Hello,

We build robots and machine tools, and need a three-phase AC servo motor to drive one axis directly. We expect to take 10,000 a year. It is a middle-priced product: it has to win on cost against other good motors, but not at the expense of life.

Ratings: 5 kW from our 200 V class amplifier, 23.9 N m at 2,000 rpm, 71.6 N m peak, 4,000 rpm at most. The shaft must bear 2,058 N across its very tip and 980 N along it. With that full side load, the bearings should last 10,000 hours at 2,000 rpm.

Our machines fix the front. The flange is 176 mm square, with four M12 bolts and flat washers on a 200 mm circle, put in from the motor's side. The pilot is 114.3 mm across and 3 mm high. The shaft end is plain, 35 mm across, and reaches 79 mm from the mounting face. Our power cable has a size 22 quick-lock plug with the 22-22 insert; the encoder cable has a round ten-contact plug, carrying 5 V and RS-485.

Behind the mounting face we have 230 mm, and 160 mm above the shaft's axis, without plugs. Elsewhere the body must stay behind the flange's outline. Mass: 22 kg at most.

It works at 0 to 60 °C, with full torque needed up to 40 °C, without a fan. Coolant and dust are everywhere, so we need IP67, except where the shaft comes out. Position must survive a power cut without a battery, and our fitters must be able to change the position sensor on site without soldering.

You have winding, machining, sheet-metal, painting and test shops, and the usual suppliers of castings, forgings, extrusions, mouldings, pressings, rubber, magnets and electronics.

Regards

# The design

**What the axis asks**

5,000 W at 2,000 rpm is 23.9 N m; the peak is three times that. The side load acts 79 mm in front of the mounting face, so it sizes the front bearing and the shaft. Without a fan, nearly all heat leaves through the housing and its flange.

**Torque behind a 176 mm flange**

1. *Magnets.* The flange leaves room for a stator 165 mm across. I choose a 105 mm bore, an 80 mm stack and a rotor 103 mm over its magnets. Rated torque then needs a shear of 23.9 / (2π × 0.0515² × 0.08) = 18 kPa in the gap, and the peak 54 kPa. Ferrite has about a third of neodymium's flux, so its stack would be near 240 mm, longer than the whole space. I take N45UH neodymium.

2. *Slots and poles.* Twelve slots and eight poles let each coil sit on one tooth, with short end turns. Cogging repeats every 360/24 = 15°, so two magnet rows stand 7.5° apart. One rotor sheet serves both rows, because the second pack is turned over.

3. *Winding.* Separate teeth, wound open, would hold more copper but add twelve joints to the magnetic ring. I stamp one closed ring and wind through 3.5 mm slot mouths. This costs a 4.2 mm lane for the needle. Each tooth takes 72 turns of 1.18 mm copper; four coils in parallel share 27 A, so each wire carries 6.75 A, or 6.2 A/mm².

4. *Holding the magnets.* At 4,000 rpm a 30.6 g magnet pulls outward with about 260 N. A 0.25 mm aramid band takes this at roughly 35 MPa, of over 1,000 that it bears, and leaves a 0.75 mm running gap.

**Getting the heat out**

5. *Frame.* A die-cast frame would need draft along 137 mm and conducts about half as well as 6063. I extrude the frame in 6063-T6. Its recessed corners, at radius 87.5, leave 12.5 mm from the M12 bolts' centres, enough for a 24 mm washer.

6. *Stator fit.* The frame is shrunk on with 0.205 to 0.27 mm of interference. Aluminium outgrows steel here by 0.0019 mm/K, so the loosest fit lets go near 130 °C. At 96 °C about 0.06 mm remains. That presses with some 1.4 MPa and, at a friction of 0.15, still holds about 700 N m. No pin is needed. The price is a ±0.02 mm band on the laminations' outside.

**Carrying the side load**

7. *Bearings.* Their centres are 118.5 mm apart and the tip is 99.5 mm before the front one. The front bearing carries 2,058 × 218 / 118.5 = 3,790 N, the rear one 1,730 N. A 6208 in front would last about 5,300 hours. A 6308, rated at 42.3 kN, lasts 11,600; a 6206 behind, rated at 19.5 kN, about 12,000.

8. *Load path.* The front bearing sits in the flange, so its load goes straight into the machine. It is fixed both ways by collar, circlip, flange lip and a bearing cover. The rear outer ring slides against a wave washer, which takes up expansion. Its reaction adds about 1 kN to the worst M8 flange screw, well below the 15 kN or so to which an M8 is tightened.

9. *Shaft.* C45 is enough: bending reaches 37 MPa at the 35 mm step before notch effects. At the circlip's groove 35 MPa, with a notch factor near 3, becomes about 105, against some 250 in rotating bending. A 14 × 9 × 70 key backs up the core's shrink fit.

**Position without a battery**

10. *Encoder.* A disc fixed directly to the motor shaft would put about 0.12 mm of thermal growth (136 mm × 76 K × 0.0000115), and the length errors of four parts, into a 0.4 mm reading gap. I give the encoder two 6802 bearings of its own. Its hub sits on a 1 in 10 taper, and a 0.25 mm spring plate stops its body from turning while letting it follow the shaft. A magnet on the hub is to drive a turn counter with non-volatile memory; these two aren't in the model yet.

**Leads, plugs and coolant**

11. *Coil connections.* Soldered leads would tie the rear bracket to the winding. Instead, three copper rings end in pins, and a socket in the bracket plugs onto them. The 3 mm wire carries 27 A at 3.8 A/mm². Three power leads of 5.5 mm² run through a grommet to the receptacle; a fourth earths the bracket. Four thin leads join the encoder's board to its own receptacle. No cable moves.

12. *Seals.* O-rings, squeezed by 23 percent, close both frame joints and the encoder cover. Gaskets lie under both receptacles. The bearing cover's screws end in blind holes. The shaft passes the cover with a 0.5 mm gap.

**Making 10,000 a year**

- Flange, bearing cover, rear bracket, connector box and encoder cover: die-cast A380, with draft on cast walls and 0.5 mm of stock where registers and seats are machined.
- Laminations: 0.5 mm M400-50A. The rotor sheet comes from the stator's slug, in the same die.
- Bobbins, bus carrier, power socket and hub guard: moulded PPS-GF40. Slot wedges are sawn from a PPS profile.
- Slot liners: die-cut PET film faced with aramid paper, folded.
- Shaft: turned, milled and ground. Encoder hub (303) and body (6061): turned.
- Balance rings: blanked in 304 and bored. Spring plate: stamped in 301.
- Bus rings: bent copper wire. Grommet: moulded FKM. Gaskets: die-cut FKM.
- Frame: extruded, sawn, bored from both ends, tapped and painted.
- Encoder board: FR4, placed and reflowed. Labels and the hub guard's film: die-cut PET.
- Bought: magnets, wire, bearings, seals, receptacles, contacts, code disc, lamp, sensor and fasteners.

**Assembly and service**

1. Weld the stator stack, line it, add the bobbins and wind it. Fit wedges, carrier and rings, braze the coil ends and impregnate.
2. Lower the frame over it at 180 °C.
3. Shrink rings and core packs onto the shaft; glue and band the magnets; magnetise, balance, and fit the rear bearing.
4. Fit flange, front bearing, circlip and cover. Tighten the cover's screws crosswise to 3.5 N m, then guide the rotor in.
5. Wire the rear bracket on the bench and push it on, which connects the winding.
6. Build and test the encoder, draw it onto the taper, set the commutation offset and close the cover.

To change the encoder: remove the cover, pull the plug, peel the film off the hub guard, undo two spring-plate screws and the hub screw, and jack the hub off by its M5 thread. The offset is then set again.

**Check against the brief**

- Rated and peak torque: to be tested. I estimate 25 and 72 N m, so the peak has almost no reserve. A field calculation must settle it before the die is made; if it falls short, the stack must grow.
- 4,000 rpm on 200 V: to be tested. Above about 3,000 rpm the amplifier must weaken the field; whether it can is not confirmed yet. If it can't, the coils need fewer turns and more current.
- Side load and 10,000 hours: met by calculation for the side load alone, 11,600 at the front and 12,000 behind, with the load at the very tip. If 980 N pulls outward all the time as well, the front bearing's equivalent load can rise to 0.56 × 3,790 + 1.75 × 1,180 = 4,190 N, and its life fall to about 8,600 hours. How long it pulls must be asked; if always, the front bearing needs a rating of 44.5 kN. Grease life near 96 °C is still to be worked out.
- 980 N along the shaft: met. Pushed in, it goes through the circlip, which bears over 5 kN even against the bearing's rounded edge, and the flange lip; pulled out, through the collar and the cover, whose screws clamp with about 14 kN.
- Flange, pilot, shaft end and plugs: met, with 176 mm square, a 200 mm bolt circle, 114.3 × 3 mm, 35 × 79 mm, insert 22-22 and ten contacts. The make of the encoder plug is open until the buyer names it.
- Length: met, 206.9 of 230 mm, over the encoder receptacle. Height: met, 141.1 of 160 mm. The rest stays behind the flange's outline.
- Mass: met, about 20 kg of 22: laminations 8.3, housing 4, shaft 2.2, winding 2, all else about 3.
- Full torque at 40 °C without a fan: to be tested. I estimate 205 W lost in copper and 90 W in iron, a frame near 96 °C and a winding at 135 to 150 °C. The housing's 0.16 m² then sheds only some 130 W; the rest must flow into the mounting plate, whose size we need from the buyer. There is no winding temperature sensor, so the amplifier must protect it; if it can't, a sensor must be added. Torque falls towards 60 °C.
- IP67 except at the shaft: to be tested.
- Position through a power cut: not met yet. The turn counter's coil and memory belong on the encoder's board, but are not drawn; they must be designed, then tested.
- Sensor change without soldering: met.
- Cost: not costed. The close lamination die is the main tooling risk.

design.py (build123d, millimetres) builds the pieces and their assembly, and ends with product, the parts list, where each made piece names the folder of its shop programs. Its other words: bodies: what moves as one, the first standing still; joins: how the copies of a body hold; joints: a tree, each at 0 in the pose drawn; cables: drawn only; order: each copy with the way it comes from, and how far; show: about six seconds of the product at work; stands: false if it is held, hung or bolted down; mounted: what a wall, door or bench holds; in_place: wound, tied or threaded where it sits; yearly: how many are made in a year; spec: the ratings, loads, sizes and flows of such a product; drives: what moves each axis; tolerances: datums, sizes and fits that matter, by piece. Part 1 of 3:

FILE: design.py
import math
from functools import cache

from build123d import *

# Round pieces are drawn about z, the motor's axis, with y up. A name that ends in _X is a distance behind the mounting face.

# Mounting face and shaft end
FLANGE, FLANGE_T, FLANGE_CORNERS, FLANGE_R = 176, 18, 230, 2
MOUNT_PCD, MOUNT_HOLE = 200, 13.5
PILOT_D, PILOT_H = 114.3, 3
OUTPUT_D, OUTPUT_L = 35, 79
AXIS_HIGH = FLANGE / 2

# Rules for the die castings
STOCK, DRAFT_OUT, DRAFT_IN, WALL, RIB, CAST_R = 0.5, 1, 2, 4, 3, 1.5
LEAD_IN = 0.5
CLEAR = {3: 3.4, 4: 4.5, 5: 5.5, 8: 9}
PITCH = {3: 0.5, 4: 0.7, 5: 0.8, 8: 1.25}

# Frame
FRAME_W, LUG_W, FRAME_D, LUG_R = 174, 114, 175, 2
FRAME_END_X = 155
SIDE_GROOVE_AT, SIDE_GROOVE_W, SIDE_GROOVE_DEEP = 35, 7.5, 2
TOP_GROOVES_AT, TOP_GROOVE_W, TOP_GROOVE_DEEP = (15, 25, 35), 4, 1
GROOVE_R = 0.45
TIE_PCD, TIE_ANGLE, TIE_THREAD, TIE_HOLE = 184, 30, 21, 9.4
NOTCH_W, NOTCH_DEEP = 20, 11.5
EYE_X, EYE_AT, EYE_THREAD = 54, 77, 13
REGISTER_D, SPIGOT_L, SPIGOT_BORE = 166, 7, 159.4  # both spigots are transition fits, js6, and set the two bearings in line
SHOULDER_D, RAMP_L = 162, 6  # the stator's stop, at 45 degrees
SKIN, CORED_FROM, MOUNT_BOSS_R, CORNER_WEB, TIE_BOSS_R, FOOT_RIB = 2.5, 15, 12, 18, 7.2, 6.6  # what the pockets outside the spigots leave standing
CORD, SEAL_W, SEAL_DEEP, SEAL_AT = 1.5, 2.1, 1.15, 2.5  # O-rings and their grooves
LABEL_W, LABEL_H, LABEL_T, LABEL_R, LABEL_X, LABEL_DROP = 29, 25, 0.2, 1.5, 85, 3
RATING_W, RATING_H = 70, 40

# Front bearing and its cover
COVER_D, COVER_FACE_X, COVER_SEAT_X, COVER_BORE = 109.5, -2.7, 9, 41
COVER_PCD, COVER_NOTCH, COVER_NOTCH_DEEP, COVER_BOSS_R = 98, 12.6, 5.5, 10.5
POCKET_IN, POCKET_OUT, POCKET_DEEP, POCKET_DRAFT, WEB, DIAGONAL_WEB = 30, 50, 5.5, 6, 4, 8
COVER_RELIEF_D, COVER_RELIEF_DEEP, COVER_STEP, COVER_THREAD = 53, 4.5, 1, 11
FRONT_BEARING, FRONT_BEARING_X = (40, 90, 23), COVER_SEAT_X  # 6308, the largest inside the cover's screws
LIP_D, LIP_T, HUB_WALL, NIP, FACE_WALL = 80, 4, 5, 0.25, 5  # the bearing stands proud of its seat by the nip, and the cover's screws are tightened crosswise to 3.5 N m
SEAT_SEAL_AT, SCREW_BOSS_D, SCREW_BOSS_X = 4.4, 10, 25
COLLAR_X = FRONT_BEARING_X + FRONT_BEARING[2]
FRONT_HUB_X, RECESS_X = COLLAR_X + LIP_T, COVER_SEAT_X + NIP
CLIP_T, CLIP_GROOVE_D, CLIP_GROOVE_W = 1.75, 37.5, 1.85  # DIN 471, 40 mm

# Stator
STATOR_D, STATOR_BORE, STACK, STACK_X, SHEET = 165, 105, 80, 44, 0.5
STATOR_TIGHT = 0.25  # the frame goes on at 180 C, and at its loosest grips up to 130 C
SLOTS, TOOTH_W, SHOE_AT, YOKE_AT, SLOT_FLOOR_AT, SLOT_MOUTH = 12, 14, 54.2, 73.3, 75, 3.5
GROOVE_W, GROOVE_DEEP, PUNCH_R = 4, 1.2, 0.25
PEG_D, PEG_L, PEG_HOLE, PEG_AT, PEG_ANGLE = 3, 4, 3.4, 77.5, 30
SHEETS = round(STACK / SHEET)
STACK_END_X = STACK_X + STACK
LINER_T, LINER_R, LINER_PROUD, RESIN = 0.25, 0.3, 3, 0.05  # resin fills the play of liners and wedges
LINED = RESIN + LINER_T
WEDGE_T, WEDGE_FROM = 1, 10  # its bar reaches to this far from the middle of each tooth
BOBBIN_D, BOBBIN_BORE, BOBBIN_WALL, CROWN, CROWN_R = 160, 105.4, 2, 5, 2
CHEEK_T, CHEEK_H, INNER_CHEEK_W, OUTER_CHEEK_W, MOULD_DRAFT = 1.3, 15.5, 24, 30, 0.6
POSTS, POST_AT, POST_D, PIN_D, PIN_HOLE, PIN_HEAD_D, PIN_HEAD_H = 6, 78, 3.4, 2.4, 2.6, 4, 0.8
WIRE, WIRE_PITCH, LAYER_PITCH = 1.26, 1.3, 1.2  # 1.18 of copper under the enamel
TIERS = ((4, 7), (7, 6), (11, 5), (12, 4), (13, 2))  # lanes from the yoke, and the layers in them: 72 turns, which leave 4.2 for a needle of 2.6
LANE_0, BED = 72.3, TOOTH_W / 2 + LINED

# Connection of the coils
BUS_D, BUS_PITCH, BUS_BEND, BUS_LEG, BUS_SWEEP, BUS_GRIP, LAP, TAIL_BEND = 3, 5.7, 5, 6, 340, 0.03, 5, 1.3
BUS_PIN_ANGLES, BUS_PIN_X = (75, 64, 53), 157
TAILS_AT = [LANE_0 - k * BUS_PITCH for k in (3, 2, 1, 0)]  # U, V, W and the star
BUSES_AT = [tail - (WIRE + BUS_D) / 2 + BUS_GRIP for tail in TAILS_AT]
CARRIER_D, CARRIER_T, CARRIER_H, CARRIER_WALL, CARRIER_PLAY, TAIL_SLOT, TAIL_FUNNEL = 161, 2, 6.3, 1.2, 0.15, 1.4, 3
CARRIER_X = STACK_END_X + CHEEK_H
BUS_X = CARRIER_X + CARRIER_T + BUS_D / 2
SLEEVE_D, SLEEVE_X, SLEEVE_L, FUNNEL_D, FUNNEL_L, EAR_D, EAR_T = 8.6, 148, 18, 6.4, 2, 8, 3
CONTACT_D, CONTACT_L, CONTACT_DEEP, CRIMP_D, CRIMP_DEEP, LEAD_D = 5, 15, 8, 3.8, 6, 3.6
SOCKET_SCREWS, SOCKET_BOSS_D, SOCKET_THREAD = ((3, 53.5), (48, 48)), 7, 7

# Rotor
POLES, SKEW = 8, 7.5
CORE_D, CORE_BORE, CORE_TIGHT, NIB_W, NIB_H = 95, 45, 0.08, 3.6, 0.8
MAGNET_T, MAGNET_L, MAGNET_EDGE, MAGNET_ARC, GLUE, BAND_T = 4, 39.4, 1.5, 40, 0.05, 0.25
BALANCE_D, BALANCE_T = 100, 4
KEY_W, KEY_H, KEY_L, KEY_DEEP, KEY_TOP = 14, 9, 70, 5.5, 26.3  # DIN 6885 for a 45 mm shaft
COLLAR_D, REAR_SHOULDER_D, NECK_D, JOURNAL_TIGHT = 50, 37, 16, 0.01
NOSE_D, NOSE_TAPER = 11, 10  # 1 in 10, for the encoder
CORE_SEAT_END_X, NOSE_X, SHAFT_END_X, NOSE_THREAD = 129, 149, 161, 9
CENTRE_D, CENTRE_DEEP, CENTRE_MOUTH = 2.5, 6, 5.3  # DIN 332 A at the tip; the hub screw's hole has the same 60 degree mouth

# Rear bracket
BRACKET_L, BRACKET_PROUD, BRACKET_R, PAD_HIGH = 29, 0.6, 1.2, 86.8
BRACKET_END_X = FRAME_END_X + BRACKET_L
REAR_BEARING, REAR_BEARING_X = (30, 62, 16), 131  # 6206
WAVE_D, WAVE_BORE, WAVE_T, WAVE_H = 61.6, 52.3, 0.8, 2.8  # 4.8 high when free
SHIM_D, SHIM_BORE, SHIM_T = 61.9, 50, 1  # DIN 988, 62 d12 outside
WAVE_X = REAR_BEARING_X + REAR_BEARING[2]
SEAT_FLOOR_X = WAVE_X + WAVE_H + SHIM_T
WELL_D, WELL_MOUTH_D, WELL_FLOOR_D, NECK_HOLE, REAR_SEAL_AT = 87, 90, 86, 32, 6.5
RIB_ANGLES = (0, 45, 135, 180, 225, 270, 315)  # none on top, where the leads run
EARTH, EARTH_BOSS_D, EARTH_FACE_D, EARTH_DEEP, EARTH_THREAD, EARTH_ANGLE = (-35, 55), 10, 12, 14, 10, 25
EARTH_X = FRAME_END_X + EARTH_DEEP
PALM_W, PALM_T, PALM_HOLE, LUG_L, BARREL_D, BARREL_BORE, BARREL_L = 9.5, 1.7, 5.3, 23, 5.5, 3.8, 8  # ring terminal, 6 mm2, M5
LOCK_WASHERS = {5: (8.8, 1.6), 8: (12.7, 2)}  # DIN 7980, across and thick
LEAD_WAY_X, LEAD_WAY_D, GROMMET_BORE, GROMMET_RIM, GROMMET_T, GROMMET_L = 169, 15, 12, 20, 2, 10

# Connector box and receptacles
BOX_X, BOX_W, BOX_H, BOX_R = 162.5, 43.5, 31.4, 4
BOX_ROOM, BOX_FLOOR, BOX_POST_R, BOX_CORE_D, BOX_CORE_DEEP = 36.5, 4, 3.2, 4.2, 13
SOLE_X, BOX_LIFT, RECESS_D, RECESS_DEEP = 156, 0.8, 22, 1.6  # the sole lies bare on the bracket, and its recess squeezes the grommet's flange by a fifth
FOOT_X, FOOT_W, FOOT_H, FOOT_R, FOOT_BLEND, FOOT_EDGE_R = 157, 85, 6.4, 6, 3, 0.8
FOOT_SCREWS_X, FOOT_SCREW_AT, FOOT_THREAD = (164, 178), 36.5, 8
GASKET_T, GASKET_SHUT = 1, 0.85  # free and squeezed
POWER_FLANGE, POWER_FLANGE_T, POWER_HOLES, POWER_H = 41, 3.2, 31.75, 22  # shell size 22
POWER_THREAD_D, POWER_THREAD_L, POWER_PITCH, POWER_SHELL_D, POWER_BORE = 34.9, 10, 1.41, 33.5, 29.5  # 1 3/8-18 UNEF
POWER_BACK_D, POWER_BACK_L, POWER_PIN_D, POWER_PINS, POWER_CUP = 32, 6, 3.6, 11, 11
SIGNAL_AT, SIGNAL_FLANGE, SIGNAL_FLANGE_T, SIGNAL_HOLES, SIGNAL_H = 22, 25.4, 2.4, 18.3, 16
SIGNAL_SHELL_D, SIGNAL_BACK_D, SIGNAL_BACK_L, SIGNAL_PIN_D, SIGNAL_PITCH, SIGNAL_CUP = 15, 13, 5, 1, 2.4, 7.5
RECEPTACLE_THREAD = 6
BOX_Z = AXIS_HIGH + PAD_HIGH
POWER_Z = BOX_Z + BOX_H + GASKET_SHUT

# Encoder: a unit with its own bearings, which rides on the shaft's taper
BODY_D, BODY_X, BODY_BOSS_D, BODY_LIP_D, BODY_PCD, BODY_THREAD = 70, 151.5, 30, 22, 62, 6
LAND_D, LAND_X, LAND_STEP, DECK_X, RIM_BORE = 48, 159, 1.5, 165, 56
RELIEF_AT, RELIEF_W, RELIEF_SWEEP, RELIEF_H = 30.3, 6, 64, 2
SMALL_BEARING, SMALL_BEARINGS_X, BOND = (15, 24, 5), (BODY_X, 158.5), 0.02  # 6802, bonded under preload
SPRING_T, SPRING_R, SPRING_W, SPRING_D, SPRING_LEG_AT, SPRING_L, SPRING_CORNER = 0.25, 1, 18, 36, 34, 84.6, 3
SPRING_SCREWS, SPRING_FEET_AT, SPRING_FOOT_HOLE = (10, 39.4), 38.5, 3.8
TRACK_R, LAMP_ANGLE, LAMP_WAY_AT, LAMP_WAY_D, LAMP_SLEEVE = 21, 180, 31, 4.6, (4.5, 3.5, 10)
LAMP_D, LAMP_L, LAMP_BRIM, LAMP_BRIM_T, LAMP_PITCH, LAMP_LEGS = 4.7, 5.2, 5.4, 0.3, 2.54, 1.2  # TO-18
DISC_D, DISC_BORE, DISC_T, DISC_X, DISC_PLAY = 50, 16, 1, 167.5, 0.4  # in this play the disc is centred on the turning hub to 0.003, by its tracks, and bonded
SENSOR_W, SENSOR_T, RETICLE_T, READING_GAP = 4, 0.9, 0.7, 0.4
HUB_X, HUB_SHOULDER_D, HUB_FLANGE_D, HUB_FLANGE_T, HUB_BORE_DEEP, JACK = 151, 17.5, 26, 2, 11, 5
COUNTER_MAGNET, COUNTER_MAGNET_X = (20, 10, 5), 169.5
HUB_END_X = COUNTER_MAGNET_X + COUNTER_MAGNET[2] + 0.5
BOARD_BORE, BOARD_T, BOARD_HOLE = 25, 1.6, 3.4  # in the play of its holes the board is set by the sensor's signal
GUARD_H, GUARD_WALL, GUARD_BRIM, GUARD_SPIGOT, GUARD_HOLE, GUARD_SEAL_D = 9.2, 1.2, 26.6, 1.4, 8, 15
BOARD_X = DISC_X + DISC_T + READING_GAP + RETICLE_T + SENSOR_T
SOCKET_AT, SOCKET_L, SOCKET_W, SOCKET_H, SOCKET_FLOOR, SOCKET_PITCH = 29, 12.1, 4, 6, 1.5, 2  # Harwin L-Tek, four ways
PRY_W, PRY_H, PRY_DEEP, PRY_AT = 10, 1.5, 5, 25
CAP_W, CAP_R, CAP_T, CAP_H, CAP_WALL, CAP_SCREWS, CAP_THREAD, CAP_PLAY = 96, 8, 3.5, 6, 2.5, 80, 10, 0.06
CAP_END_X = BRACKET_END_X + CAP_H

BELOW, ABOVE = (Align.CENTER, Align.CENTER, Align.MAX), (Align.CENTER, Align.CENTER, Align.MIN)


def polar(radius, angle):
    return radius * math.cos(math.radians(angle)), radius * math.sin(math.radians(angle))


def lean(height, draft):
    return height * math.tan(math.radians(draft))


def square(pitch, y=0):
    return [(i * pitch / 2, y + k * pitch / 2) for i, k in ((1, 1), (-1, 1), (-1, -1), (1, -1))]


def section(*points):
    """A half section to revolve about z, from its corners (radius, z)."""
    with BuildSketch(Plane.XZ, mode=Mode.PRIVATE) as half:
        Polygon(*points, align=None)
    return half.sketch


def spigot_seal(diameter, root, way, play=0):
    """The outline of a spigot from its root to its tip: the O-ring's groove and the lead-in."""
    r, near, far, tip = (diameter - play) / 2, root + way * SEAL_AT, root + way * (SEAL_AT + SEAL_W), root + way * SPIGOT_L
    floor = diameter / 2 - SEAL_DEEP
    return [(r, root), (r, near), (floor, near), (floor, far), (r, far), (r, tip - way * LEAD_IN), (r - LEAD_IN, tip)]


def seat_seal(diameter, near, way):
    """The outline of the O-ring's groove in a bearing's seat."""
    r, far = diameter / 2, near + way * SEAL_W
    return [(r, near), (r + SEAL_DEEP, near), (r + SEAL_DEEP, far), (r, far)]


def taper(x):
    """The radius of the shaft's nose, and of the hub's bore on it."""
    return (NOSE_D - (x - NOSE_X) / NOSE_TAPER) / 2


def tapped_hole(size, thread):
    """A blind thread along -z, with the tap drill's run-on and point."""
    core, deep = (size - PITCH[size]) / 2, thread + 2 * PITCH[size]
    with BuildPart(mode=Mode.PRIVATE) as hole:
        revolve(section((0, 0), (size / 2, 0), (size / 2, -thread), (core, -thread), (core, -deep), (0, -deep - lean(core, 20))), Axis.Z)
    return hole.part


def boss(diameter, height):
    """A cast boss that stands on z = 0 and has this diameter at its top."""
    with BuildPart(mode=Mode.PRIVATE) as cone:
        Cone(diameter / 2 + lean(height, DRAFT_IN), diameter / 2, height, align=ABOVE)
    return cone.part


TIES = [polar(TIE_PCD / 2, TIE_ANGLE + 90 * k) for k in range(4)]
MOUNTS = [polar(MOUNT_PCD / 2, 45 + 90 * k) for k in range(4)]
COVER_SCREWS = [polar(COVER_PCD / 2, 45 + 90 * k) for k in range(4)]
BODY_SCREWS = [polar(BODY_PCD / 2, 45 + 90 * k) for k in range(4)]
SPRING_HOLES = [(i * SPRING_SCREWS[0] / 2, k * SPRING_SCREWS[1] / 2) for k in (1, -1) for i in (1, -1)]
SPRING_FEET = [(0, side * SPRING_FEET_AT) for side in (1, -1)]
FOOT_SCREWS = [(x, side * FOOT_SCREW_AT) for x in FOOT_SCREWS_X for side in (-1, 1)]
FOOT_CORES = [(side * FOOT_SCREW_AT, PAD_HIGH - FOOT_THREAD - 4.6) for side in (-1, 1)]
TEETH = [360 * k // SLOTS for k in range(SLOTS)]
PHASES = [(k + 1) % 3 for k in range(SLOTS)]
BUS_PINS = [polar(math.hypot(radius, BUS_LEG + BUS_BEND), angle) for radius, angle in zip(BUSES_AT, BUS_PIN_ANGLES)]


# ---------------------------------------------------------------- housing

def frame_outline(more=0):
    """The cross of the frame: four flats, and recessed corners that let a key reach the mounting bolts."""
    with BuildSketch(mode=Mode.PRIVATE) as outline:
        Rectangle(FRAME_W + 2 * more, LUG_W + 2 * more)
        Rectangle(LUG_W + 2 * more, FRAME_W + 2 * more)
        Circle(FRAME_D / 2 + more)
        Rectangle(FRAME_W + 2 * more, FRAME_W + 2 * more, mode=Mode.INTERSECT)
        fillet(outline.vertices(), LUG_R)
    return outline.sketch


def frame_section():
    with BuildSketch(mode=Mode.PRIVATE) as profile:
        add(frame_outline())
        with GridLocations(FRAME_W, 2 * SIDE_GROOVE_AT, 2, 2):
            Rectangle(2 * SIDE_GROOVE_DEEP, SIDE_GROOVE_W, mode=Mode.SUBTRACT)
        for groove in TOP_GROOVES_AT:
            with GridLocations(2 * groove, FRAME_W, 2, 2):
                Rectangle(TOP_GROOVE_W, 2 * TOP_GROOVE_DEEP, mode=Mode.SUBTRACT)
        fillet([v for v in profile.vertices() if max(abs(v.X), abs(v.Y)) > FRAME_W / 2 - 2.1 and min(abs(v.X), abs(v.Y)) < LUG_W / 2 - 10], GROOVE_R)
    return profile.sketch


def frame_bore():
    """The bore from the front face to the rear one: register, stator seat, shoulder, register."""
    length, register, seat, stop = FRAME_END_X - FLANGE_T, REGISTER_D / 2, STATOR_D / 2, STACK_END_X - FLANGE_T
    mouth = SPIGOT_L + 1
    return [(register + LEAD_IN, 0), (register, 3 * LEAD_IN), (register, mouth), (seat, mouth + 2),
            (seat, stop), (SHOULDER_D / 2, stop + seat - SHOULDER_D / 2),
            (SHOULDER_D / 2, length - mouth - RAMP_L), (register, length - mouth), (register, length - 3 * LEAD_IN), (register + LEAD_IN, length)]


def make_frame():
    length = FRAME_END_X - FLANGE_T
    with BuildPart() as frame:
        extrude(frame_section(), amount=length)
        revolve(section((0, 0), *frame_bore(), (0, length)), Axis.Z, mode=Mode.SUBTRACT)
        with Locations(*[Location((x, y, z), (turn, 0, 0)) for x, y in TIES for z, turn in ((0, 180), (length, 0))]):
            add(tapped_hole(8, TIE_THREAD), mode=Mode.SUBTRACT)
        with Locations(*[Location((side * EYE_AT, LUG_W / 2, EYE_X - FLANGE_T), (-90, 0, 0)) for side in (-1, 1)]):  # for eye bolts
            add(tapped_hole(8, EYE_THREAD), mode=Mode.SUBTRACT)
            Cone(4, 4 + LEAD_IN, LEAD_IN, align=BELOW, mode=Mode.SUBTRACT)
    return frame.part


def cored(pockets, depth, angle):
    """Drafted pockets from z = 0, one for each face of the sketch."""
    cores = []
    for face in pockets.faces():
        with BuildPart(mode=Mode.PRIVATE) as core:
            extrude(face, amount=depth)
            draft(core.faces().filter_by(Axis.Z, reverse=True), Plane.XY, math.copysign(angle, depth))
        cores.append(core.part)
    return cores


def flange_pockets():
    """The corners of the flange are cored out from behind, round the bolts' bosses"""
    with BuildSketch(mode=Mode.PRIVATE) as pockets:
        Rectangle(FLANGE - 2 * SKIN, FLANGE - 2 * SKIN)
        Circle(FLANGE_CORNERS / 2 - SKIN, mode=Mode.INTERSECT)
        Circle(REGISTER_D / 2 + 1, mode=Mode.SUBTRACT)
        for angle, width in ((0, 2 * CORED_FROM), (90, 2 * CORED_FROM), (45, 2 * RIB), (135, 2 * RIB)):
            Rectangle(FLANGE_CORNERS, width, rotation=angle, mode=Mode.SUBTRACT)
        with PolarLocations(MOUNT_PCD / 2, 4, 45):  # each boss seats an ISO 7089 M12 washer, and runs out into its corner
            Circle(MOUNT_BOSS_R, mode=Mode.SUBTRACT)
            Rectangle((FLANGE_CORNERS - MOUNT_PCD) / 2, CORNER_WEB, align=(Align.MIN, Align.CENTER), mode=Mode.SUBTRACT)
        for mount, tie in zip(MOUNTS, TIES):  # a rib ties it to the screw's notch
            SlotCenterPoint((Vector(mount) + Vector(tie)) / 2, tie, 2 * RIB, mode=Mode.SUBTRACT)
        with Locations(*[Location(place, 90 * k) for k, place in enumerate(TIES)]):
            with Locations((NOTCH_W / 2, 0)):
                SlotCenterToCenter(NOTCH_W, NOTCH_W + 2 * SKIN, mode=Mode.SUBTRACT)
        fillet(pockets.vertices(), 1)
    return pockets.sketch


def bracket_pockets():
    """The lugs of the bracket are cored out from the frame's side"""
    inset = 2 * (SKIN - BRACKET_PROUD)
    with BuildSketch(mode=Mode.PRIVATE) as pockets:
        for angle in (0, 90):
            Rectangle(FRAME_W - inset, LUG_W - inset, rotation=angle)
        Circle(REGISTER_D / 2 + 1, mode=Mode.SUBTRACT)
        for angle in (0, 90):
            Rectangle(FRAME_W, 2 * CORED_FROM + 2, rotation=angle, mode=Mode.SUBTRACT)
        with Locations(*[Location(place, 90 * k) for k, place in enumerate(TIES)]):
            with Locations((-TIE_BOSS_R, -TIE_BOSS_R)):
                Rectangle(NOTCH_W, NOTCH_W, align=Align.MIN, mode=Mode.SUBTRACT)
        with Locations(*[(side * FOOT_SCREW_AT, PAD_HIGH) for side in (-1, 1)]):
            Rectangle(FOOT_RIB, LUG_W / 2, mode=Mode.SUBTRACT)
        fillet(pockets.vertices(), 1)
    return pockets.sketch


@cache
def flange_casting():
    back, tip, hub_end = FLANGE_T + STOCK, FLANGE_T + SPIGOT_L, FRONT_HUB_X + STOCK
    seat, web = FRONT_BEARING[1] / 2, COVER_SEAT_X + WALL + STOCK
    hub, room, ring = seat + HUB_WALL, SPIGOT_BORE / 2, COVER_D / 2 + WALL
    with BuildPart() as casting:
        with BuildSketch(Plane.XY.offset(back)) as outline:
            Rectangle(FLANGE, FLANGE)
            Circle(FLANGE_CORNERS / 2, mode=Mode.INTERSECT)
            fillet(outline.vertices(), FLANGE_R)
        extrude(amount=-back - STOCK, taper=DRAFT_OUT)
        pilot, spigot = PILOT_D / 2 + STOCK, REGISTER_D / 2 + STOCK
        revolve(section((0, -PILOT_H - STOCK), (pilot, -PILOT_H - STOCK), (pilot + 0.2, -STOCK), (spigot + 0.2, back), (spigot, tip), (0, tip)), Axis.Z)
        # the ribbed hollow round the bearing hub
        with BuildSketch(Plane.XZ) as hollow:
            Polygon((hub, tip), (hub + lean(tip - web, DRAFT_IN), web), (ring, web), (ring + 2, FACE_WALL), (room - lean(tip - FACE_WALL, DRAFT_IN), FACE_WALL), (room, tip), align=None)
            fillet([v for v in hollow.vertices() if v.Y < tip - 1], CAST_R)
        revolve(axis=Axis.Z, mode=Mode.SUBTRACT)
        revolve(section((0, tip), (hub, tip), (hub - lean(hub_end - tip, DRAFT_IN), hub_end), (0, hub_end)), Axis.Z)
        with BuildSketch(Plane.XY.offset(FLANGE_T)):
            with PolarLocations((hub + room) / 2, 8):
                Rectangle(room - hub + RIB, RIB)
        extrude(amount=FACE_WALL - FLANGE_T - 0.5, taper=-DRAFT_IN)
        with Locations(*[(x, y, web - 1) for x, y in COVER_SCREWS]):
            add(boss(SCREW_BOSS_D, SCREW_BOSS_X - web + 1))
        with Locations(*[(x, y, RECESS_X - STOCK) for x, y in COVER_SCREWS]):
            Cone(1.85, 1.4, COVER_THREAD + 1, align=ABOVE, mode=Mode.SUBTRACT)
        with Locations((0, 0, back)):
            add(cored(flange_pockets(), FACE_WALL - back, DRAFT_IN), mode=Mode.SUBTRACT)
        # cored bores
        lip, recess = LIP_D / 2 - STOCK, COVER_D / 2 - STOCK
        revolve(section((0, -PILOT_H - STOCK), (recess + 0.1, -PILOT_H - STOCK), (recess - 0.2, RECESS_X - STOCK), (seat - STOCK + 0.25, RECESS_X - STOCK),
                        (seat - STOCK - 0.35, COLLAR_X - STOCK), (lip - 0.1, COLLAR_X - STOCK), (lip + 0.1, hub_end), (0, hub_end)), Axis.Z, mode=Mode.SUBTRACT)
        with Locations(*[(x, y, -STOCK) for x, y in MOUNTS]):
            Cone(MOUNT_HOLE / 2 - 0.3, MOUNT_HOLE / 2 - 0.9, back + STOCK, align=ABOVE, mode=Mode.SUBTRACT)
        with Locations(*[Location(place, 90 * k) for k, place in enumerate(TIES)]):
            add(notch(NOTCH_W, -STOCK, NOTCH_DEEP), mode=Mode.SUBTRACT)
    return casting.part


def notch(width, top, floor):
    """The drafted notch for a screw's head, open toward +x."""
    with BuildPart(mode=Mode.PRIVATE) as cutter:
        with BuildSketch(Plane.XY.offset(top)):
            with Locations((width / 2, 0)):
                SlotCenterToCenter(width, width)
        extrude(amount=floor - top, taper=DRAFT_IN + 1)
        fillet(cutter.edges().group_by(Axis.Z)[-1], width / 8)
    return cutter.part


def flange_front():
    """What is turned in front, from the rim to the bore: mounting face, pilot, the cover's recess."""
    pilot, recess = PILOT_D / 2, COVER_D / 2
    return [(FLANGE_CORNERS / 2 + 1, 0), (pilot, 0), (pilot, LEAD_IN - PILOT_H), (pilot - LEAD_IN, -PILOT_H),
            (recess + 0.3, -PILOT_H), (recess, 0.3 - PILOT_H), (recess, RECESS_X)]


def flange_seat():
    """The bearing's seat, from the recess to the lip's bore, with the groove for its O-ring."""
    seat = FRONT_BEARING[1] / 2
    return [(seat + LEAD_IN, RECESS_X), (seat, RECESS_X + LEAD_IN), *seat_seal(2 * seat, COLLAR_X - SEAT_SEAL_AT - SEAL_W, 1), (seat, COLLAR_X), (LIP_D / 2, COLLAR_X)]


def make_front_flange():
    rim, end = FLANGE_CORNERS / 2 + 1, FRONT_HUB_X
    with BuildPart() as flange:
        add(flange_casting())
        revolve(section((0, -10), (rim, -10), *flange_front(), *flange_seat(), (0, COLLAR_X)), Axis.Z, mode=Mode.SUBTRACT)
        spigot = spigot_seal(REGISTER_D, FLANGE_T, 1)
        revolve(section((rim, end + 2), (rim, FLANGE_T), *spigot, (spigot[-1][0], end), (LIP_D / 2, end), (LIP_D / 2, COLLAR_X), (0, COLLAR_X), (0, end + 2)), Axis.Z, mode=Mode.SUBTRACT)
        for places, size in ((MOUNTS, MOUNT_HOLE), (TIES, CLEAR[8])):
            with Locations(*places):
                Hole(size / 2)
        with Locations(*[Location((x, y, RECESS_X), (180, 0, 0)) for x, y in COVER_SCREWS]):  # blind, so that nothing leaks past the screws
            add(tapped_hole(5, COVER_THREAD), mode=Mode.SUBTRACT)
    return flange.part


@cache
def cover_casting():
    face, back = COVER_FACE_X - COVER_SEAT_X, STOCK
    with BuildPart(mode=Mode.PRIVATE) as pockets:
        with BuildSketch(Plane.XY.offset(face)) as eight:
            Circle(POCKET_OUT)
            Circle(POCKET_IN, mode=Mode.SUBTRACT)
            for angle, width in ((0, WEB), (90, WEB), (45, DIAGONAL_WEB), (135, DIAGONAL_WEB)):
                Rectangle(COVER_D, width, rotation=angle, mode=Mode.SUBTRACT)
            with Locations(*COVER_SCREWS):
                Circle(COVER_BOSS_R, mode=Mode.SUBTRACT)
            fillet(eight.vertices(), 1.8)
        extrude(amount=POCKET_DEEP, taper=POCKET_DRAFT)
        fillet(pockets.edges().group_by(Axis.Z)[-1], 1)
    with BuildPart() as casting:
        rim, bore, relief = COVER_D / 2 + STOCK, COVER_BORE / 2 - STOCK, COVER_RELIEF_D / 2
        with BuildSketch(Plane.XZ) as half:  # the step bears on the outer ring alone, and the relief clears the circlip
            Polygon((bore + 0.1, face), (rim - 0.15, face), (rim + 0.15, back), (LIP_D / 2, back), (LIP_D / 2 - 0.2, -COVER_STEP), (relief, -COVER_STEP),
                    (relief - 0.4, -COVER_RELIEF_DEEP), (bore - 0.2, -COVER_RELIEF_DEEP), align=None)
            fillet(half.vertices().filter_by(lambda v: abs(v.X - relief + 0.4) < 0.01), CAST_R)
        revolve(axis=Axis.Z)
        add(pockets.part, mode=Mode.SUBTRACT)
        with PolarLocations(COVER_PCD / 2, 4, 45):
            add(notch(COVER_NOTCH, face, face + COVER_NOTCH_DEEP), mode=Mode.SUBTRACT)
    return casting.part


def make_bearing_cover():
    rim, face = (COVER_D - 0.1) / 2, COVER_FACE_X - COVER_SEAT_X
    with BuildPart() as cover:
        add(cover_casting())
        revolve(section((COVER_BORE / 2, face - 1), (rim, face - 1), (rim, -LEAD_IN), (rim - LEAD_IN, 0), (COVER_BORE / 2, 0)), Axis.Z, mode=Mode.INTERSECT)
        with Locations(*COVER_SCREWS):
            Hole(CLEAR[5] / 2)
    return cover.part


@cache
def bracket_casting():
    back, inside, hub_end, floor = BRACKET_L + STOCK, BRACKET_L - WALL, REAR_BEARING_X - FRAME_END_X - STOCK, SEAT_FLOOR_X - FRAME_END_X
    seat, room, well, spigot = REAR_BEARING[1] / 2, SPIGOT_BORE / 2, WELL_D / 2 + WALL, REGISTER_D / 2 + STOCK
    hub = seat + HUB_WALL - 0.5
    with BuildPart() as casting:
        extrude(Plane.XY.offset(-STOCK) * frame_outline(BRACKET_PROUD), amount=back, taper=DRAFT_OUT)
        fillet(casting.edges().group_by(Axis.Z)[-1], BRACKET_R)
        extrude(Plane.XY.offset(BRACKET_L) * frame_outline(BRACKET_PROUD - BRACKET_R - 0.8), amount=STOCK, taper=DRAFT_OUT)
        # all that follows: spigot, bearing hub and the encoder's well
        revolve(section((0, -SPIGOT_L), (spigot, -SPIGOT_L), (spigot + 0.2, -STOCK), (0, -STOCK)), Axis.Z)
        with BuildSketch(Plane.XZ) as hollow:
            foot = hub + lean(floor - hub_end, DRAFT_IN)
            Polygon((foot - lean(floor + SPIGOT_L, DRAFT_IN), -SPIGOT_L), (foot, floor), (well, floor), (well + lean(inside - floor, DRAFT_IN), inside),
                    (room - lean(inside + SPIGOT_L, DRAFT_OUT + 0.5), inside), (room, -SPIGOT_L), align=None)
            fillet([v for v in hollow.vertices() if v.Y > 1 - SPIGOT_L], CAST_R)
        revolve(axis=Axis.Z, mode=Mode.SUBTRACT)
        revolve(section((0, hub_end), (hub, hub_end), (foot - lean(floor + SPIGOT_L, DRAFT_IN), -SPIGOT_L), (0, -SPIGOT_L)), Axis.Z)
        with BuildSketch():
            for angle in RIB_ANGLES:
                with PolarLocations((well + room) / 2, 1, angle):
                    Rectangle(room - well + 2, RIB - 0.5)
            with Locations(SOCKET_SCREWS[0]):
                Rectangle(RIB - 0.5, SOCKET_BOSS_D, align=(Align.CENTER, Align.MAX))
        extrude(amount=inside + 0.5, taper=-DRAFT_IN)
        with Locations(*[Location((x, y, inside + 0.5), (180, 0, 0)) for x, y in square(CAP_SCREWS)]):
            add(boss(8, CAP_THREAD))
        with Locations(*[(x, y, back) for x, y in square(CAP_SCREWS)]):
            Cone(1.1, 1.45, CAP_THREAD - 2, align=BELOW, mode=Mode.SUBTRACT)
        with Locations(*[(x, y, back) for x, y in FOOT_CORES]):  # the ribs under the foot's screws are cored from behind
            Cone(1.4, 1.9, BRACKET_L / 2, align=BELOW, mode=Mode.SUBTRACT)
        with Locations(*[Location((x, y, floor + 0.5), (180, 0, 0)) for x, y in SPRING_FEET]):
            add(boss(6.5, BODY_THREAD + 1))
        with Locations(*[Location((x, y, inside + 0.5), (180, 0, 0)) for x, y in SOCKET_SCREWS]):
            add(boss(SOCKET_BOSS_D, inside + 0.5))
        with Locations(Location((*EARTH, EARTH_DEEP - STOCK), (180, 0, 0))):
            Cone(EARTH_BOSS_D / 2 + 0.5, EARTH_BOSS_D / 2, inside - EARTH_DEEP + 2 * STOCK, align=BELOW)
            Cone(1.4, 1.9, EARTH_THREAD + 1, align=BELOW, mode=Mode.SUBTRACT)
        with Locations((0, 0, -STOCK)):
            add(cored(bracket_pockets(), inside - 2, DRAFT_OUT + 0.5), mode=Mode.SUBTRACT)
        neck, pad = NECK_HOLE / 2 - STOCK, WELL_FLOOR_D / 2 - STOCK
        revolve(section((0, hub_end), (seat - STOCK + 0.25, hub_end), (seat - STOCK - 0.3, floor - STOCK), (neck + 0.1, floor - STOCK), (neck - 0.2, STOCK), (pad, STOCK),
                        (WELL_D / 2, 2), (WELL_MOUTH_D / 2 - STOCK + 0.1, back), (0, back)), Axis.Z, mode=Mode.SUBTRACT)
        with Locations(*[(x, y, -STOCK) for x, y in TIES]):  # the screws' holes stay as cast
            Cone(TIE_HOLE / 2 + lean(back, DRAFT_OUT), TIE_HOLE / 2, back + STOCK, align=ABOVE, mode=Mode.SUBTRACT)
    return casting.part


def bracket_seat():
    """The rear bearing's seat, from the hub's end through the wall. The O-ring in it keeps the outer ring from creeping."""
    seat, end, floor = REAR_BEARING[1] / 2, REAR_BEARING_X - FRAME_END_X, SEAT_FLOOR_X - FRAME_END_X
    return [(seat + LEAD_IN, end), (seat, end + LEAD_IN), *seat_seal(2 * seat, end + REAR_SEAL_AT, 1), (seat, floor), (NECK_HOLE / 2, floor), (NECK_HOLE / 2, 0)]


def bracket_well():
    """What is turned in the well: the cover's register, and the floor for the encoder's spring plate."""
    mouth, pad = WELL_MOUTH_D / 2, WELL_FLOOR_D / 2
    return [(mouth + LEAD_IN, BRACKET_L), (mouth, BRACKET_L - 3 * LEAD_IN), (mouth, BRACKET_L - SPIGOT_L - 1), (pad, BRACKET_L - SPIGOT_L - 1), (pad, 0), (NECK_HOLE / 2, 0)]


def make_rear_bracket():
    rim, end = FLANGE_CORNERS / 2, REAR_BEARING_X - FRAME_END_X
    with BuildPart() as bracket:
        add(bracket_casting())
        spigot = spigot_seal(REGISTER_D, 0, -1)
        revolve(section((rim, end - 2), (rim, 0), *spigot, (spigot[-1][0], end), *bracket_seat(), (0, 0), (0, end - 2)), Axis.Z, mode=Mode.SUBTRACT)
        revolve(section((0, BRACKET_L + 2), (rim, BRACKET_L + 2), (rim, BRACKET_L), *bracket_well(), (0, 0)), Axis.Z, mode=Mode.SUBTRACT)
        with Locations(Location((0, PAD_HIGH, BRACKET_L / 2), (-90, 0, 0))):  # the milled top, which seats the connector box and its grommet
            Box(FLANGE, FLANGE, 2, align=ABOVE, mode=Mode.SUBTRACT)
        with Locations(Location((0, PAD_HIGH, LEAD_WAY_X - FRAME_END_X), (-90, 0, 0))):
            Cylinder(LEAD_WAY_D / 2, 12, align=BELOW, mode=Mode.SUBTRACT)
            Cone(LEAD_WAY_D / 2, LEAD_WAY_D / 2 + LEAD_IN, LEAD_IN, align=BELOW, mode=Mode.SUBTRACT)
        with Locations(*[Location((y, PAD_HIGH, x - FRAME_END_X), (-90, 0, 0)) for x, y in FOOT_SCREWS]):
            add(tapped_hole(4, FOOT_THREAD), mode=Mode.SUBTRACT)
        with Locations(*[(x, y, BRACKET_L) for x, y in square(CAP_SCREWS)]):
            add(tapped_hole(4, CAP_THREAD), mode=Mode.SUBTRACT)
        with Locations(*SPRING_FEET):
            add(tapped_hole(3, BODY_THREAD + 1), mode=Mode.SUBTRACT)
        with Locations(*[Location((x, y, 0), (180, 0, 0)) for x, y in SOCKET_SCREWS]):
            add(tapped_hole(3, SOCKET_THREAD), mode=Mode.SUBTRACT)
        with Locations(Location((*EARTH, EARTH_DEEP), (180, 0, 0))):  # the earth screw's bare face and thread
            Cylinder(EARTH_FACE_D / 2, 2, align=ABOVE, mode=Mode.SUBTRACT)
            add(tapped_hole(5, EARTH_THREAD), mode=Mode.SUBTRACT)
    return bracket.part


def box_foot():
    with BuildSketch(mode=Mode.PRIVATE) as foot:
        with Locations((BOX_W / 2, 0)):
            Rectangle(BOX_X + BOX_W / 2 - FOOT_X, FOOT_W, align=(Align.MAX, Align.CENTER))
        fillet(foot.vertices(), FOOT_R)
    return foot.sketch


@cache
def box_casting():
    with BuildPart() as casting:
        extrude(Plane.XY.offset(-STOCK) * box_foot(), amount=FOOT_H + STOCK, taper=DRAFT_IN)
        fillet(casting.edges().group_by(Axis.Z)[-1], FOOT_EDGE_R)
        with BuildSketch(Plane.XY.offset(-STOCK)):
            RectangleRounded(BOX_W, BOX_W, BOX_R)
        extrude(amount=BOX_H + 2 * STOCK, taper=DRAFT_IN)
        side = BOX_W / 2 - lean(FOOT_H + STOCK, DRAFT_IN)
        with BuildSketch(Plane.YZ.offset(FOOT_X - BOX_X + 1)):  # the blends from the walls into the foot
            with Locations((0, FOOT_H - 1)):
                Rectangle(2 * (side + FOOT_BLEND), FOOT_BLEND + 1, align=(Align.CENTER, Align.MIN))
            with Locations((side + FOOT_BLEND - 0.2, FOOT_H + FOOT_BLEND - 0.05), (0.2 - side - FOOT_BLEND, FOOT_H + FOOT_BLEND - 0.05)):
                Circle(FOOT_BLEND, mode=Mode.SUBTRACT)
        blends = extrude(amount=BOX_X + BOX_W / 2 - FOOT_X, mode=Mode.PRIVATE)
        add(blends & extrude(Plane.XY.offset(-STOCK) * box_foot(), amount=BOX_H, taper=DRAFT_IN, mode=Mode.PRIVATE))
        with BuildPart(mode=Mode.SUBTRACT) as room:
            with BuildSketch(Plane.XY.offset(BOX_H + STOCK)) as mouth:
                for angle in (0, 90):
                    Rectangle(BOX_ROOM, POWER_HOLES - 2 * BOX_POST_R, rotation=angle)
                fillet(mouth.vertices(), 2.5)
            extrude(amount=BOX_FLOOR - BOX_H - STOCK, taper=DRAFT_OUT + 0.5)
            fillet(room.edges().group_by(Axis.Z)[0], 1)
        with Locations((LEAD_WAY_X - BOX_X, 0, -STOCK)):
            Cone(LEAD_WAY_D / 2, LEAD_WAY_D / 2 + 0.4, BOX_FLOOR + STOCK, align=ABOVE, mode=Mode.SUBTRACT)
            Cone(RECESS_D / 2 - STOCK + 0.1, RECESS_D / 2 - STOCK, RECESS_DEEP, align=ABOVE, mode=Mode.SUBTRACT)
        with Locations((SOLE_X - BOX_X, 0, BOX_LIFT)):  # in front of its sole the box stands clear of the frame
            Box(BOX_W, FOOT_W, BOX_LIFT + STOCK, align=(Align.MAX, Align.CENTER, Align.MAX), mode=Mode.SUBTRACT)
        with Locations(*[Location((x, y, -STOCK)) for x, y in square(POWER_HOLES)]):  # the posts are cored from below
            add(boss(BOX_CORE_D - lean(2 * BOX_CORE_DEEP, DRAFT_IN), BOX_CORE_DEEP + STOCK), mode=Mode.SUBTRACT)
    return casting.part


def make_connector_box():
    with BuildPart() as box:
        add(box_casting())
        Box(2 * FOOT_W, 2 * FOOT_W, BOX_H, align=ABOVE, mode=Mode.INTERSECT)  # sole and top are milled
        with Locations((LEAD_WAY_X - BOX_X, 0)):
            Cylinder(RECESS_D / 2, RECESS_DEEP, align=ABOVE, mode=Mode.SUBTRACT)
        with Locations(*[(x - BOX_X, y) for x, y in FOOT_SCREWS]):
            Hole(CLEAR[4] / 2)
        with Locations(*[(x, y, BOX_H) for x, y in square(POWER_HOLES)]):
            add(tapped_hole(3, RECEPTACLE_THREAD), mode=Mode.SUBTRACT)
    return box.part


@cache
def cap_casting():
    spigot, inside = WELL_MOUTH_D / 2 + STOCK, CAP_H - CAP_WALL - STOCK
    with BuildPart() as casting:
        with BuildSketch(Plane.XY.offset(-STOCK)):
            RectangleRounded(CAP_W, CAP_W, CAP_R)
        extrude(amount=CAP_T + STOCK, taper=DRAFT_IN + 1)
        revolve(section((0, -SPIGOT_L), (spigot, -SPIGOT_L), (spigot + 0.2, -STOCK), (spigot + 0.2, CAP_T), (spigot - 1.5, CAP_H + STOCK), (0, CAP_H + STOCK)), Axis.Z)
        fillet(casting.edges().filter_by(lambda edge: edge.is_closed and abs(edge.center().Z - CAP_T) < 0.01), 1)
        with BuildSketch(Plane.XZ) as hollow:
            Polygon((0, -SPIGOT_L), (spigot - WALL, -SPIGOT_L), (spigot - WALL - 0.6, inside), (0, inside), align=None)
            fillet(hollow.vertices().group_by(Axis.Y)[-1].sort_by(Axis.X)[-1], CAST_R)
        revolve(axis=Axis.Z, mode=Mode.SUBTRACT)
        with Locations(*[Location((x, y, inside + 0.5), (180, 0, 0)) for x, y in square(SIGNAL_HOLES, SIGNAL_AT)]):
            add(boss(6.5, RECEPTACLE_THREAD + 0.5))
        with Locations((0, SIGNAL_AT, inside)):
            Cone(SIGNAL_BACK_D / 2 + 0.3, SIGNAL_BACK_D / 2 + 0.6, CAP_H + STOCK - inside, align=ABOVE, mode=Mode.SUBTRACT)
        add(pry_notches(), mode=Mode.SUBTRACT)
    return casting.part


def pry_notches():
    """Two notches in the rim, outside the seal: a screwdriver lifts the cover out of its O-ring."""
    with BuildPart(mode=Mode.PRIVATE) as notches:
        with BuildSketch(Plane.XY.offset(-STOCK)):
            with Locations((CAP_W / 2, PRY_AT), (-CAP_W / 2, -PRY_AT)):
                RectangleRounded(2 * PRY_DEEP, PRY_W, CAST_R)
        extrude(amount=PRY_H + STOCK, taper=DRAFT_IN + 1)
    return notches.part


def make_encoder_cover():
    with BuildPart() as cap:
        add(cap_casting())
        revolve(section((0, CAP_H), (CAP_W, CAP_H), (CAP_W, 0), *spigot_seal(WELL_MOUTH_D, 0, -1, CAP_PLAY), (0, -SPIGOT_L)), Axis.Z, mode=Mode.INTERSECT)
        with Locations(*square(CAP_SCREWS)):
            Hole(CLEAR[4] / 2)
        with Locations(*[(x, y, CAP_H) for x, y in square(SIGNAL_HOLES, SIGNAL_AT)]):
            add(tapped_hole(3, RECEPTACLE_THREAD), mode=Mode.SUBTRACT)
    return cap.part


def make_lead_grommet():
    """It lines the leads' way through bracket and box, and its flange is the gasket between them."""
    stem, bore, rim, t = LEAD_WAY_D / 2 - 0.1, GROMMET_BORE / 2, GROMMET_RIM / 2, GROMMET_T / 2
    top = BOX_FLOOR - RECESS_DEEP / 2 + 0.5
    with BuildPart() as grommet:
        with BuildSketch(Plane.XZ) as half:
            Polygon((bore, -GROMMET_L), (stem, -GROMMET_L), (stem, -t), (rim, -t), (rim, t), (stem, t), (stem, top), (bore, top), align=None)
            fillet([v for v in half.vertices() if abs(v.Y) > 2 * t], 0.6)
        revolve(axis=Axis.Z)
    return grommet.part


def square_gasket(holes, bore):
    with BuildPart() as gasket:
        with BuildSketch():
            RectangleRounded(holes + 9.4, holes + 9.4, 3)
            Circle(bore / 2 + 0.25, mode=Mode.SUBTRACT)
            with Locations(*square(holes)):
                Circle(3.2 / 2, mode=Mode.SUBTRACT)
        extrude(amount=GASKET_T)
    return gasket.part


def make_power_gasket():
    return square_gasket(POWER_HOLES, POWER_BACK_D)


def make_signal_gasket():
    return square_gasket(SIGNAL_HOLES, SIGNAL_BACK_D)


def film(width, height):
    with BuildPart() as label:
        with BuildSketch():
            RectangleRounded(width, height, LABEL_R)
        extrude(amount=LABEL_T)
    return label.part


def make_warning_label():
    return film(LABEL_W, LABEL_H)


def make_rating_label():
    return film(RATING_W, RATING_H)


def make_guard_seal():
    with BuildPart() as seal:
        Cylinder(GUARD_SEAL_D / 2, LABEL_T, align=ABOVE)
    return seal.part


# ---------------------------------------------------------------- stator

def beside_tooth(along, across):
    """A point of the slot about +x, from its place along and across the tooth below that slot."""
    return Vector(along, across).rotate(Axis.Z, -180 / SLOTS)


def slot_wall(inset=0):
    """Half the wall of the slot about +x, or of a lining that thick: mouth, shoe, flank, yoke, floor."""
    cos, sin = polar(1, 180 / SLOTS)
    shoe, flank, yoke, floor = SHOE_AT + inset, TOOTH_W / 2 + inset, YOKE_AT - inset, SLOT_FLOOR_AT - inset
    mouth = (SHOE_AT * sin - SLOT_MOUTH / 2) / cos
    return [beside_tooth(*p) for p in ((shoe, mouth), (shoe, flank), (yoke, flank), (yoke, (floor - yoke * cos) / sin))]


def both_sides(half):
    return [*half, *[Vector(p.X, -p.Y) for p in reversed(half)]]


def stator_slot():
    """One slot, about +x, between two parallel teeth. It runs out into the bore."""
    with BuildSketch(mode=Mode.PRIVATE) as slot:
        Polygon(*both_sides([Vector(STATOR_BORE / 2 - 2, -SLOT_MOUTH / 2), *slot_wall()]), align=None)
        fillet(slot.vertices(), PUNCH_R)
    return slot.sketch


def make_stator_lamination():
    with BuildPart() as lamination:
        with BuildSketch():
            Circle((STATOR_D + STATOR_TIGHT) / 2)
            Circle(STATOR_BORE / 2, mode=Mode.SUBTRACT)
            with PolarLocations(0, SLOTS, 180 / SLOTS):
                add(stator_slot(), mode=Mode.SUBTRACT)
            with PolarLocations(STATOR_D / 2 - GROOVE_DEEP + GROOVE_W / 2, 4):  # for the seams that hold the stack, and for the fixture that clocks it in the frame
                Circle(GROOVE_W / 2, mode=Mode.SUBTRACT)
            with PolarLocations(PEG_AT, 4, PEG_ANGLE):
                Circle(PEG_HOLE / 2, mode=Mode.SUBTRACT)
        extrude(amount=SHEET)
    return lamination.part


def make_slot_liner():  # class F film with aramid paper on both faces, drawn as plain film
    """One folded sheet lines the whole slot, and stands proud of both ends of the stack."""
    with BuildPart() as liner:
        with BuildSketch():
            with BuildLine():
                outer = FilletPolyline(*both_sides(slot_wall(RESIN)), radius=LINER_R + LINER_T)
                inner = FilletPolyline(*both_sides(slot_wall(LINED)), radius=LINER_R)
                Line(outer @ 0, inner @ 0)
                Line(outer @ 1, inner @ 1)
            make_face()
        extrude(amount=STACK + 2 * LINER_PROUD)
    return liner.part

def wedge_section():
    """A bar that laps the liner's lips and shuts the slot's mouth, and a web that parts the two phases in the slot."""
    cos, sin = polar(1, 180 / SLOTS)
    lip, web, tip = SHOE_AT + LINED + RESIN, WEDGE_T / 2, SLOT_FLOOR_AT - LINED - 2 * RESIN
    half = [beside_tooth(lip, WEDGE_FROM), beside_tooth(lip + WEDGE_T, WEDGE_FROM), Vector((lip + WEDGE_T - web * sin) / cos, -web), Vector(tip, -web)]
    with BuildSketch(mode=Mode.PRIVATE) as profile:
        Polygon(Vector(lip / cos, 0), *both_sides(half), align=None)
    return profile.sketch


def make_slot_wedge():
    with BuildPart() as wedge:
        extrude(wedge_section(), amount=STACK + 2 * LINER_PROUD)
    return wedge.part


@cache
def bobbin_ring():
    """It lies on the stack's end, z = 0, round the liners' ends. Each tooth has a crown for the wire between two cheeks."""
    with BuildPart(mode=Mode.PRIVATE) as tooth:
        with BuildSketch(Plane.YZ.offset(SHOE_AT - CHEEK_T / 2)) as crown:
            with Locations((0, LINER_PROUD)):
                Rectangle(2 * BED, CROWN - LINER_PROUD, align=(Align.CENTER, Align.MIN))
            fillet(crown.vertices().group_by(Axis.Y)[-1], CROWN_R - 0.1)
        extrude(amount=YOKE_AT - SHOE_AT + CHEEK_T)
        for middle, width in ((SHOE_AT - CHEEK_T / 2, INNER_CHEEK_W), (YOKE_AT + CHEEK_T / 2, OUTER_CHEEK_W)):
            with BuildSketch(Plane.XY.offset(LINER_PROUD)):
                with Locations((middle, 0)):
                    Rectangle(CHEEK_T, width)
            extrude(amount=CHEEK_H - LINER_PROUD, taper=MOULD_DRAFT)
    with BuildPart(mode=Mode.PRIVATE) as bobbin:
        with BuildSketch():
            Circle(BOBBIN_D / 2)
            Circle(BOBBIN_BORE / 2, mode=Mode.SUBTRACT)
            with PolarLocations(0, SLOTS, 180 / SLOTS):
                add(stator_slot(), mode=Mode.SUBTRACT)
            with PolarLocations((SHOE_AT + YOKE_AT) / 2, SLOTS):  # cored out under the crowns
                RectangleRounded(YOKE_AT - SHOE_AT - BOBBIN_WALL, TOOTH_W - 2 * BOBBIN_WALL, 1, mode=Mode.SUBTRACT)
        extrude(amount=LINER_PROUD)
        with PolarLocations(0, SLOTS):
            add(tooth.part)
    return bobbin.part


def pegs(angle):
    with BuildPart(mode=Mode.PRIVATE) as four:
        with PolarLocations(PEG_AT, 4, angle):
            Cone(PEG_D / 2 - lean(PEG_L, DRAFT_IN), PEG_D / 2, PEG_L, align=BELOW)
    return four.part


def make_front_bobbin():
    with BuildPart() as bobbin:
        add(bobbin_ring())
        add(pegs(-PEG_ANGLE))
    return bobbin.part


def make_rear_bobbin(staked=True):
    top, head = CHEEK_H + CARRIER_T, PIN_HEAD_H
    plain = top + head * (PIN_HEAD_D / PIN_D) ** 2
    tail = [(PIN_HEAD_D / 2, top), (PIN_HEAD_D / 2, top + head), (0, top + head)] if staked else [(PIN_D / 2, plain), (0, plain)]
    with BuildPart() as bobbin:
        add(bobbin_ring())
        add(pegs(PEG_ANGLE))
        post = revolve(section((0, 1), (POST_D / 2 + lean(CHEEK_H, MOULD_DRAFT), 1), (POST_D / 2, CHEEK_H), (PIN_D / 2, CHEEK_H), (PIN_D / 2, top), *tail), Axis.Z, mode=Mode.PRIVATE)
        with PolarLocations(POST_AT, POSTS, 180 / SLOTS):  # the posts that hold the bus carrier
            add(post)
    return bobbin.part


def bent_wire(size, radius, arc, leg, bend, high):
    """An arc about z from +x. Before it the wire runs straight for leg, and is bent there to end at z = high."""
    with BuildPart(mode=Mode.PRIVATE) as length:
        with BuildLine() as path:
            FilletPolyline((radius, -leg, high), (radius, -leg, 0), (radius, 0, 0), radius=bend)
            CenterArc((0, 0), radius, 0, arc)
        with BuildSketch(Plane.XY.offset(high)):
            with Locations((radius, -leg)):
                Circle(size / 2)
        sweep(path=path.wire())
    return length.part


def make_coil(phase):
    """It starts in lane 0, next to the yoke, and ends under its phase's ring. One wire wound in place and varnished is drawn as one body"""
    end = STACK / 2 + CROWN
    with BuildPart() as coil:
        with BuildLine(Plane.YZ.offset(LANE_0)) as path:
            FilletPolyline((BED, -end), (BED, end), (-BED, end), (-BED, -end), radius=CROWN_R - 0.1, close=True)
        with BuildSketch() as turns:
            for lanes, layers in TIERS:
                top = BED + WIRE / 2 + (layers - 1) * LAYER_PITCH
                with Locations((LANE_0 - WIRE_PITCH + WIRE / 2 + 0.1, BED)):
                    Rectangle(lanes * WIRE_PITCH + 0.1, top + WIRE / 8 - BED, align=(Align.MAX, Align.MIN))
                with Locations(*[(LANE_0 - lane * WIRE_PITCH, top) for lane in range(1, lanes + 1)]):
                    Circle(WIRE / 2 - 0.02)
        sweep(turns.sketch, path=path.line)
        with Locations((0, 0, BUS_X - STACK_X - STACK / 2)):  # each end laps its ring
            for radius in (TAILS_AT[phase], TAILS_AT[3]):
                add(bent_wire(WIRE, radius, math.degrees(LAP / radius), TAIL_BEND + 0.5, TAIL_BEND, STACK_END_X + CROWN + 0.2 - BUS_X))
    return coil.part


def tail_slots():
    """For each coil's end a slot through the carrier's floor, which widens downward to find it."""
    slots, before = [], TAIL_BEND + WIRE + 0.5
    for tooth, phase in zip(TEETH, PHASES):
        for r in (TAILS_AT[phase], TAILS_AT[3]):
            funnel = section((r - TAIL_FUNNEL / 2, 0), (r + TAIL_FUNNEL / 2, 0), (r + TAIL_SLOT / 2, CARRIER_T), (r - TAIL_SLOT / 2, CARRIER_T))
            slots.append(revolve(Rot(0, 0, tooth - math.degrees(before / r)) * funnel, Axis.Z, math.degrees((before + LAP + 0.6) / r), mode=Mode.PRIVATE))
    return slots


def make_bus_carrier():
    """Four channels keep the rings apart."""
    walls = [BUSES_AT[0] - BUS_D / 2 - CARRIER_PLAY - CARRIER_WALL / 2 + k * BUS_PITCH for k in range(5)]
    root, tip = CARRIER_WALL / 2, CARRIER_WALL / 2 - lean(CARRIER_H, MOULD_DRAFT)
    comb = [p for r in reversed(walls) for p in ((r + root, CARRIER_T), (r + tip, CARRIER_H), (r - tip, CARRIER_H), (r - root, CARRIER_T))]
    with BuildPart() as carrier:
        revolve(section((walls[0] - root, 0), (CARRIER_D / 2, 0), (CARRIER_D / 2, CARRIER_T), *comb), Axis.Z)
        add(tail_slots(), mode=Mode.SUBTRACT)
        with PolarLocations(POST_AT, POSTS, 180 / SLOTS):
            Hole(PIN_HOLE / 2)
    return carrier.part


def make_phase_ring(phase):
    """A hoop of copper wire that joins four coils. Its end is bent up as the pin for the power socket."""
    with BuildPart() as bus:
        add(bent_wire(BUS_D, BUSES_AT[phase], BUS_SWEEP, BUS_LEG + BUS_BEND, BUS_BEND, BUS_PIN_X - BUS_X))
        chamfer(bus.faces().filter_by(GeomType.PLANE).edges(), LEAD_IN)
    return bus.part


def make_u_ring():
    return make_phase_ring(0)


def make_v_ring():
    return make_phase_ring(1)


def make_w_ring():
    return make_phase_ring(2)


def make_star_ring():
    with BuildPart() as bus:
        with BuildSketch(Plane.XZ):
            with Locations((BUSES_AT[3], 0)):
                Circle(BUS_D / 2)
        revolve(axis=Axis.Z, revolution_arc=BUS_SWEEP)
    return bus.part


def make_power_socket():
    """It is screwed into the bracket, z = 0, and plugs onto the rings' pins as the bracket goes on."""
    front, bore = SLEEVE_X - FRAME_END_X, CONTACT_D / 2 + GLUE
    back, rim, mouth = front + SLEEVE_L, SLEEVE_D / 2, bore + lean(CONTACT_L, MOULD_DRAFT)
    with BuildPart() as socket:
        with BuildSketch():
            chain = [Vector(p) for p in (SOCKET_SCREWS[0], *BUS_PINS, SOCKET_SCREWS[1])]
            for a, b in zip(chain, chain[1:]):
                SlotCenterPoint((a + b) / 2, b, EAR_D)
        extrude(amount=-EAR_T)
        sleeve = revolve(section((0, front), (rim - lean(front + EAR_T, -DRAFT_OUT), front), (rim, -EAR_T), (rim, 0), (rim - lean(back, DRAFT_OUT), back), (0, back)), Axis.Z, mode=Mode.PRIVATE)
        way = revolve(section((0, front), (FUNNEL_D / 2, front), (CLEAR[3] / 2, front + FUNNEL_L - LEAD_IN), (CLEAR[3] / 2, front + FUNNEL_L), (bore, front + FUNNEL_L),
                              (mouth, back - LEAD_IN), (mouth + LEAD_IN, back), (0, back)), Axis.Z, mode=Mode.PRIVATE)
        with Locations(*BUS_PINS):
            add(sleeve)
            add(way, mode=Mode.SUBTRACT)
        with Locations(*SOCKET_SCREWS):
            Hole(CLEAR[3] / 2)
    return socket.part


# ---------------------------------------------------------------- rotor

def shaft_outline():
    """From the tip to the encoder's end."""
    out, front, collar, core = OUTPUT_D / 2, (FRONT_BEARING[0] + JOURNAL_TIGHT) / 2, COLLAR_D / 2, (CORE_BORE + CORE_TIGHT) / 2
    rear, c = (REAR_BEARING[0] + JOURNAL_TIGHT) / 2, LEAD_IN
    stop, groove, journal_end = STACK_X - BALANCE_T, FRONT_BEARING_X - CLIP_GROOVE_W, WAVE_X + c
    return [(out - 1, -OUTPUT_L), (out, 1 - OUTPUT_L), (out, -PILOT_H), (front - 1, -PILOT_H), (front, 1 - PILOT_H),
            (front, groove), (CLIP_GROOVE_D / 2, groove), (CLIP_GROOVE_D / 2, FRONT_BEARING_X), (front, FRONT_BEARING_X), (front, COLLAR_X),
            (collar - c, COLLAR_X), (collar, COLLAR_X + c), (collar, stop), (core, stop), (core, CORE_SEAT_END_X - 1), (core - c, CORE_SEAT_END_X),
            (REAR_SHOULDER_D / 2, CORE_SEAT_END_X), (REAR_SHOULDER_D / 2, REAR_BEARING_X), (rear, REAR_BEARING_X), (rear, journal_end - c), (rear - c, journal_end),
            (NECK_D / 2, journal_end), (NECK_D / 2, NOSE_X), (taper(NOSE_X), NOSE_X), (taper(SHAFT_END_X - c), SHAFT_END_X - c), (taper(SHAFT_END_X) - c, SHAFT_END_X)]
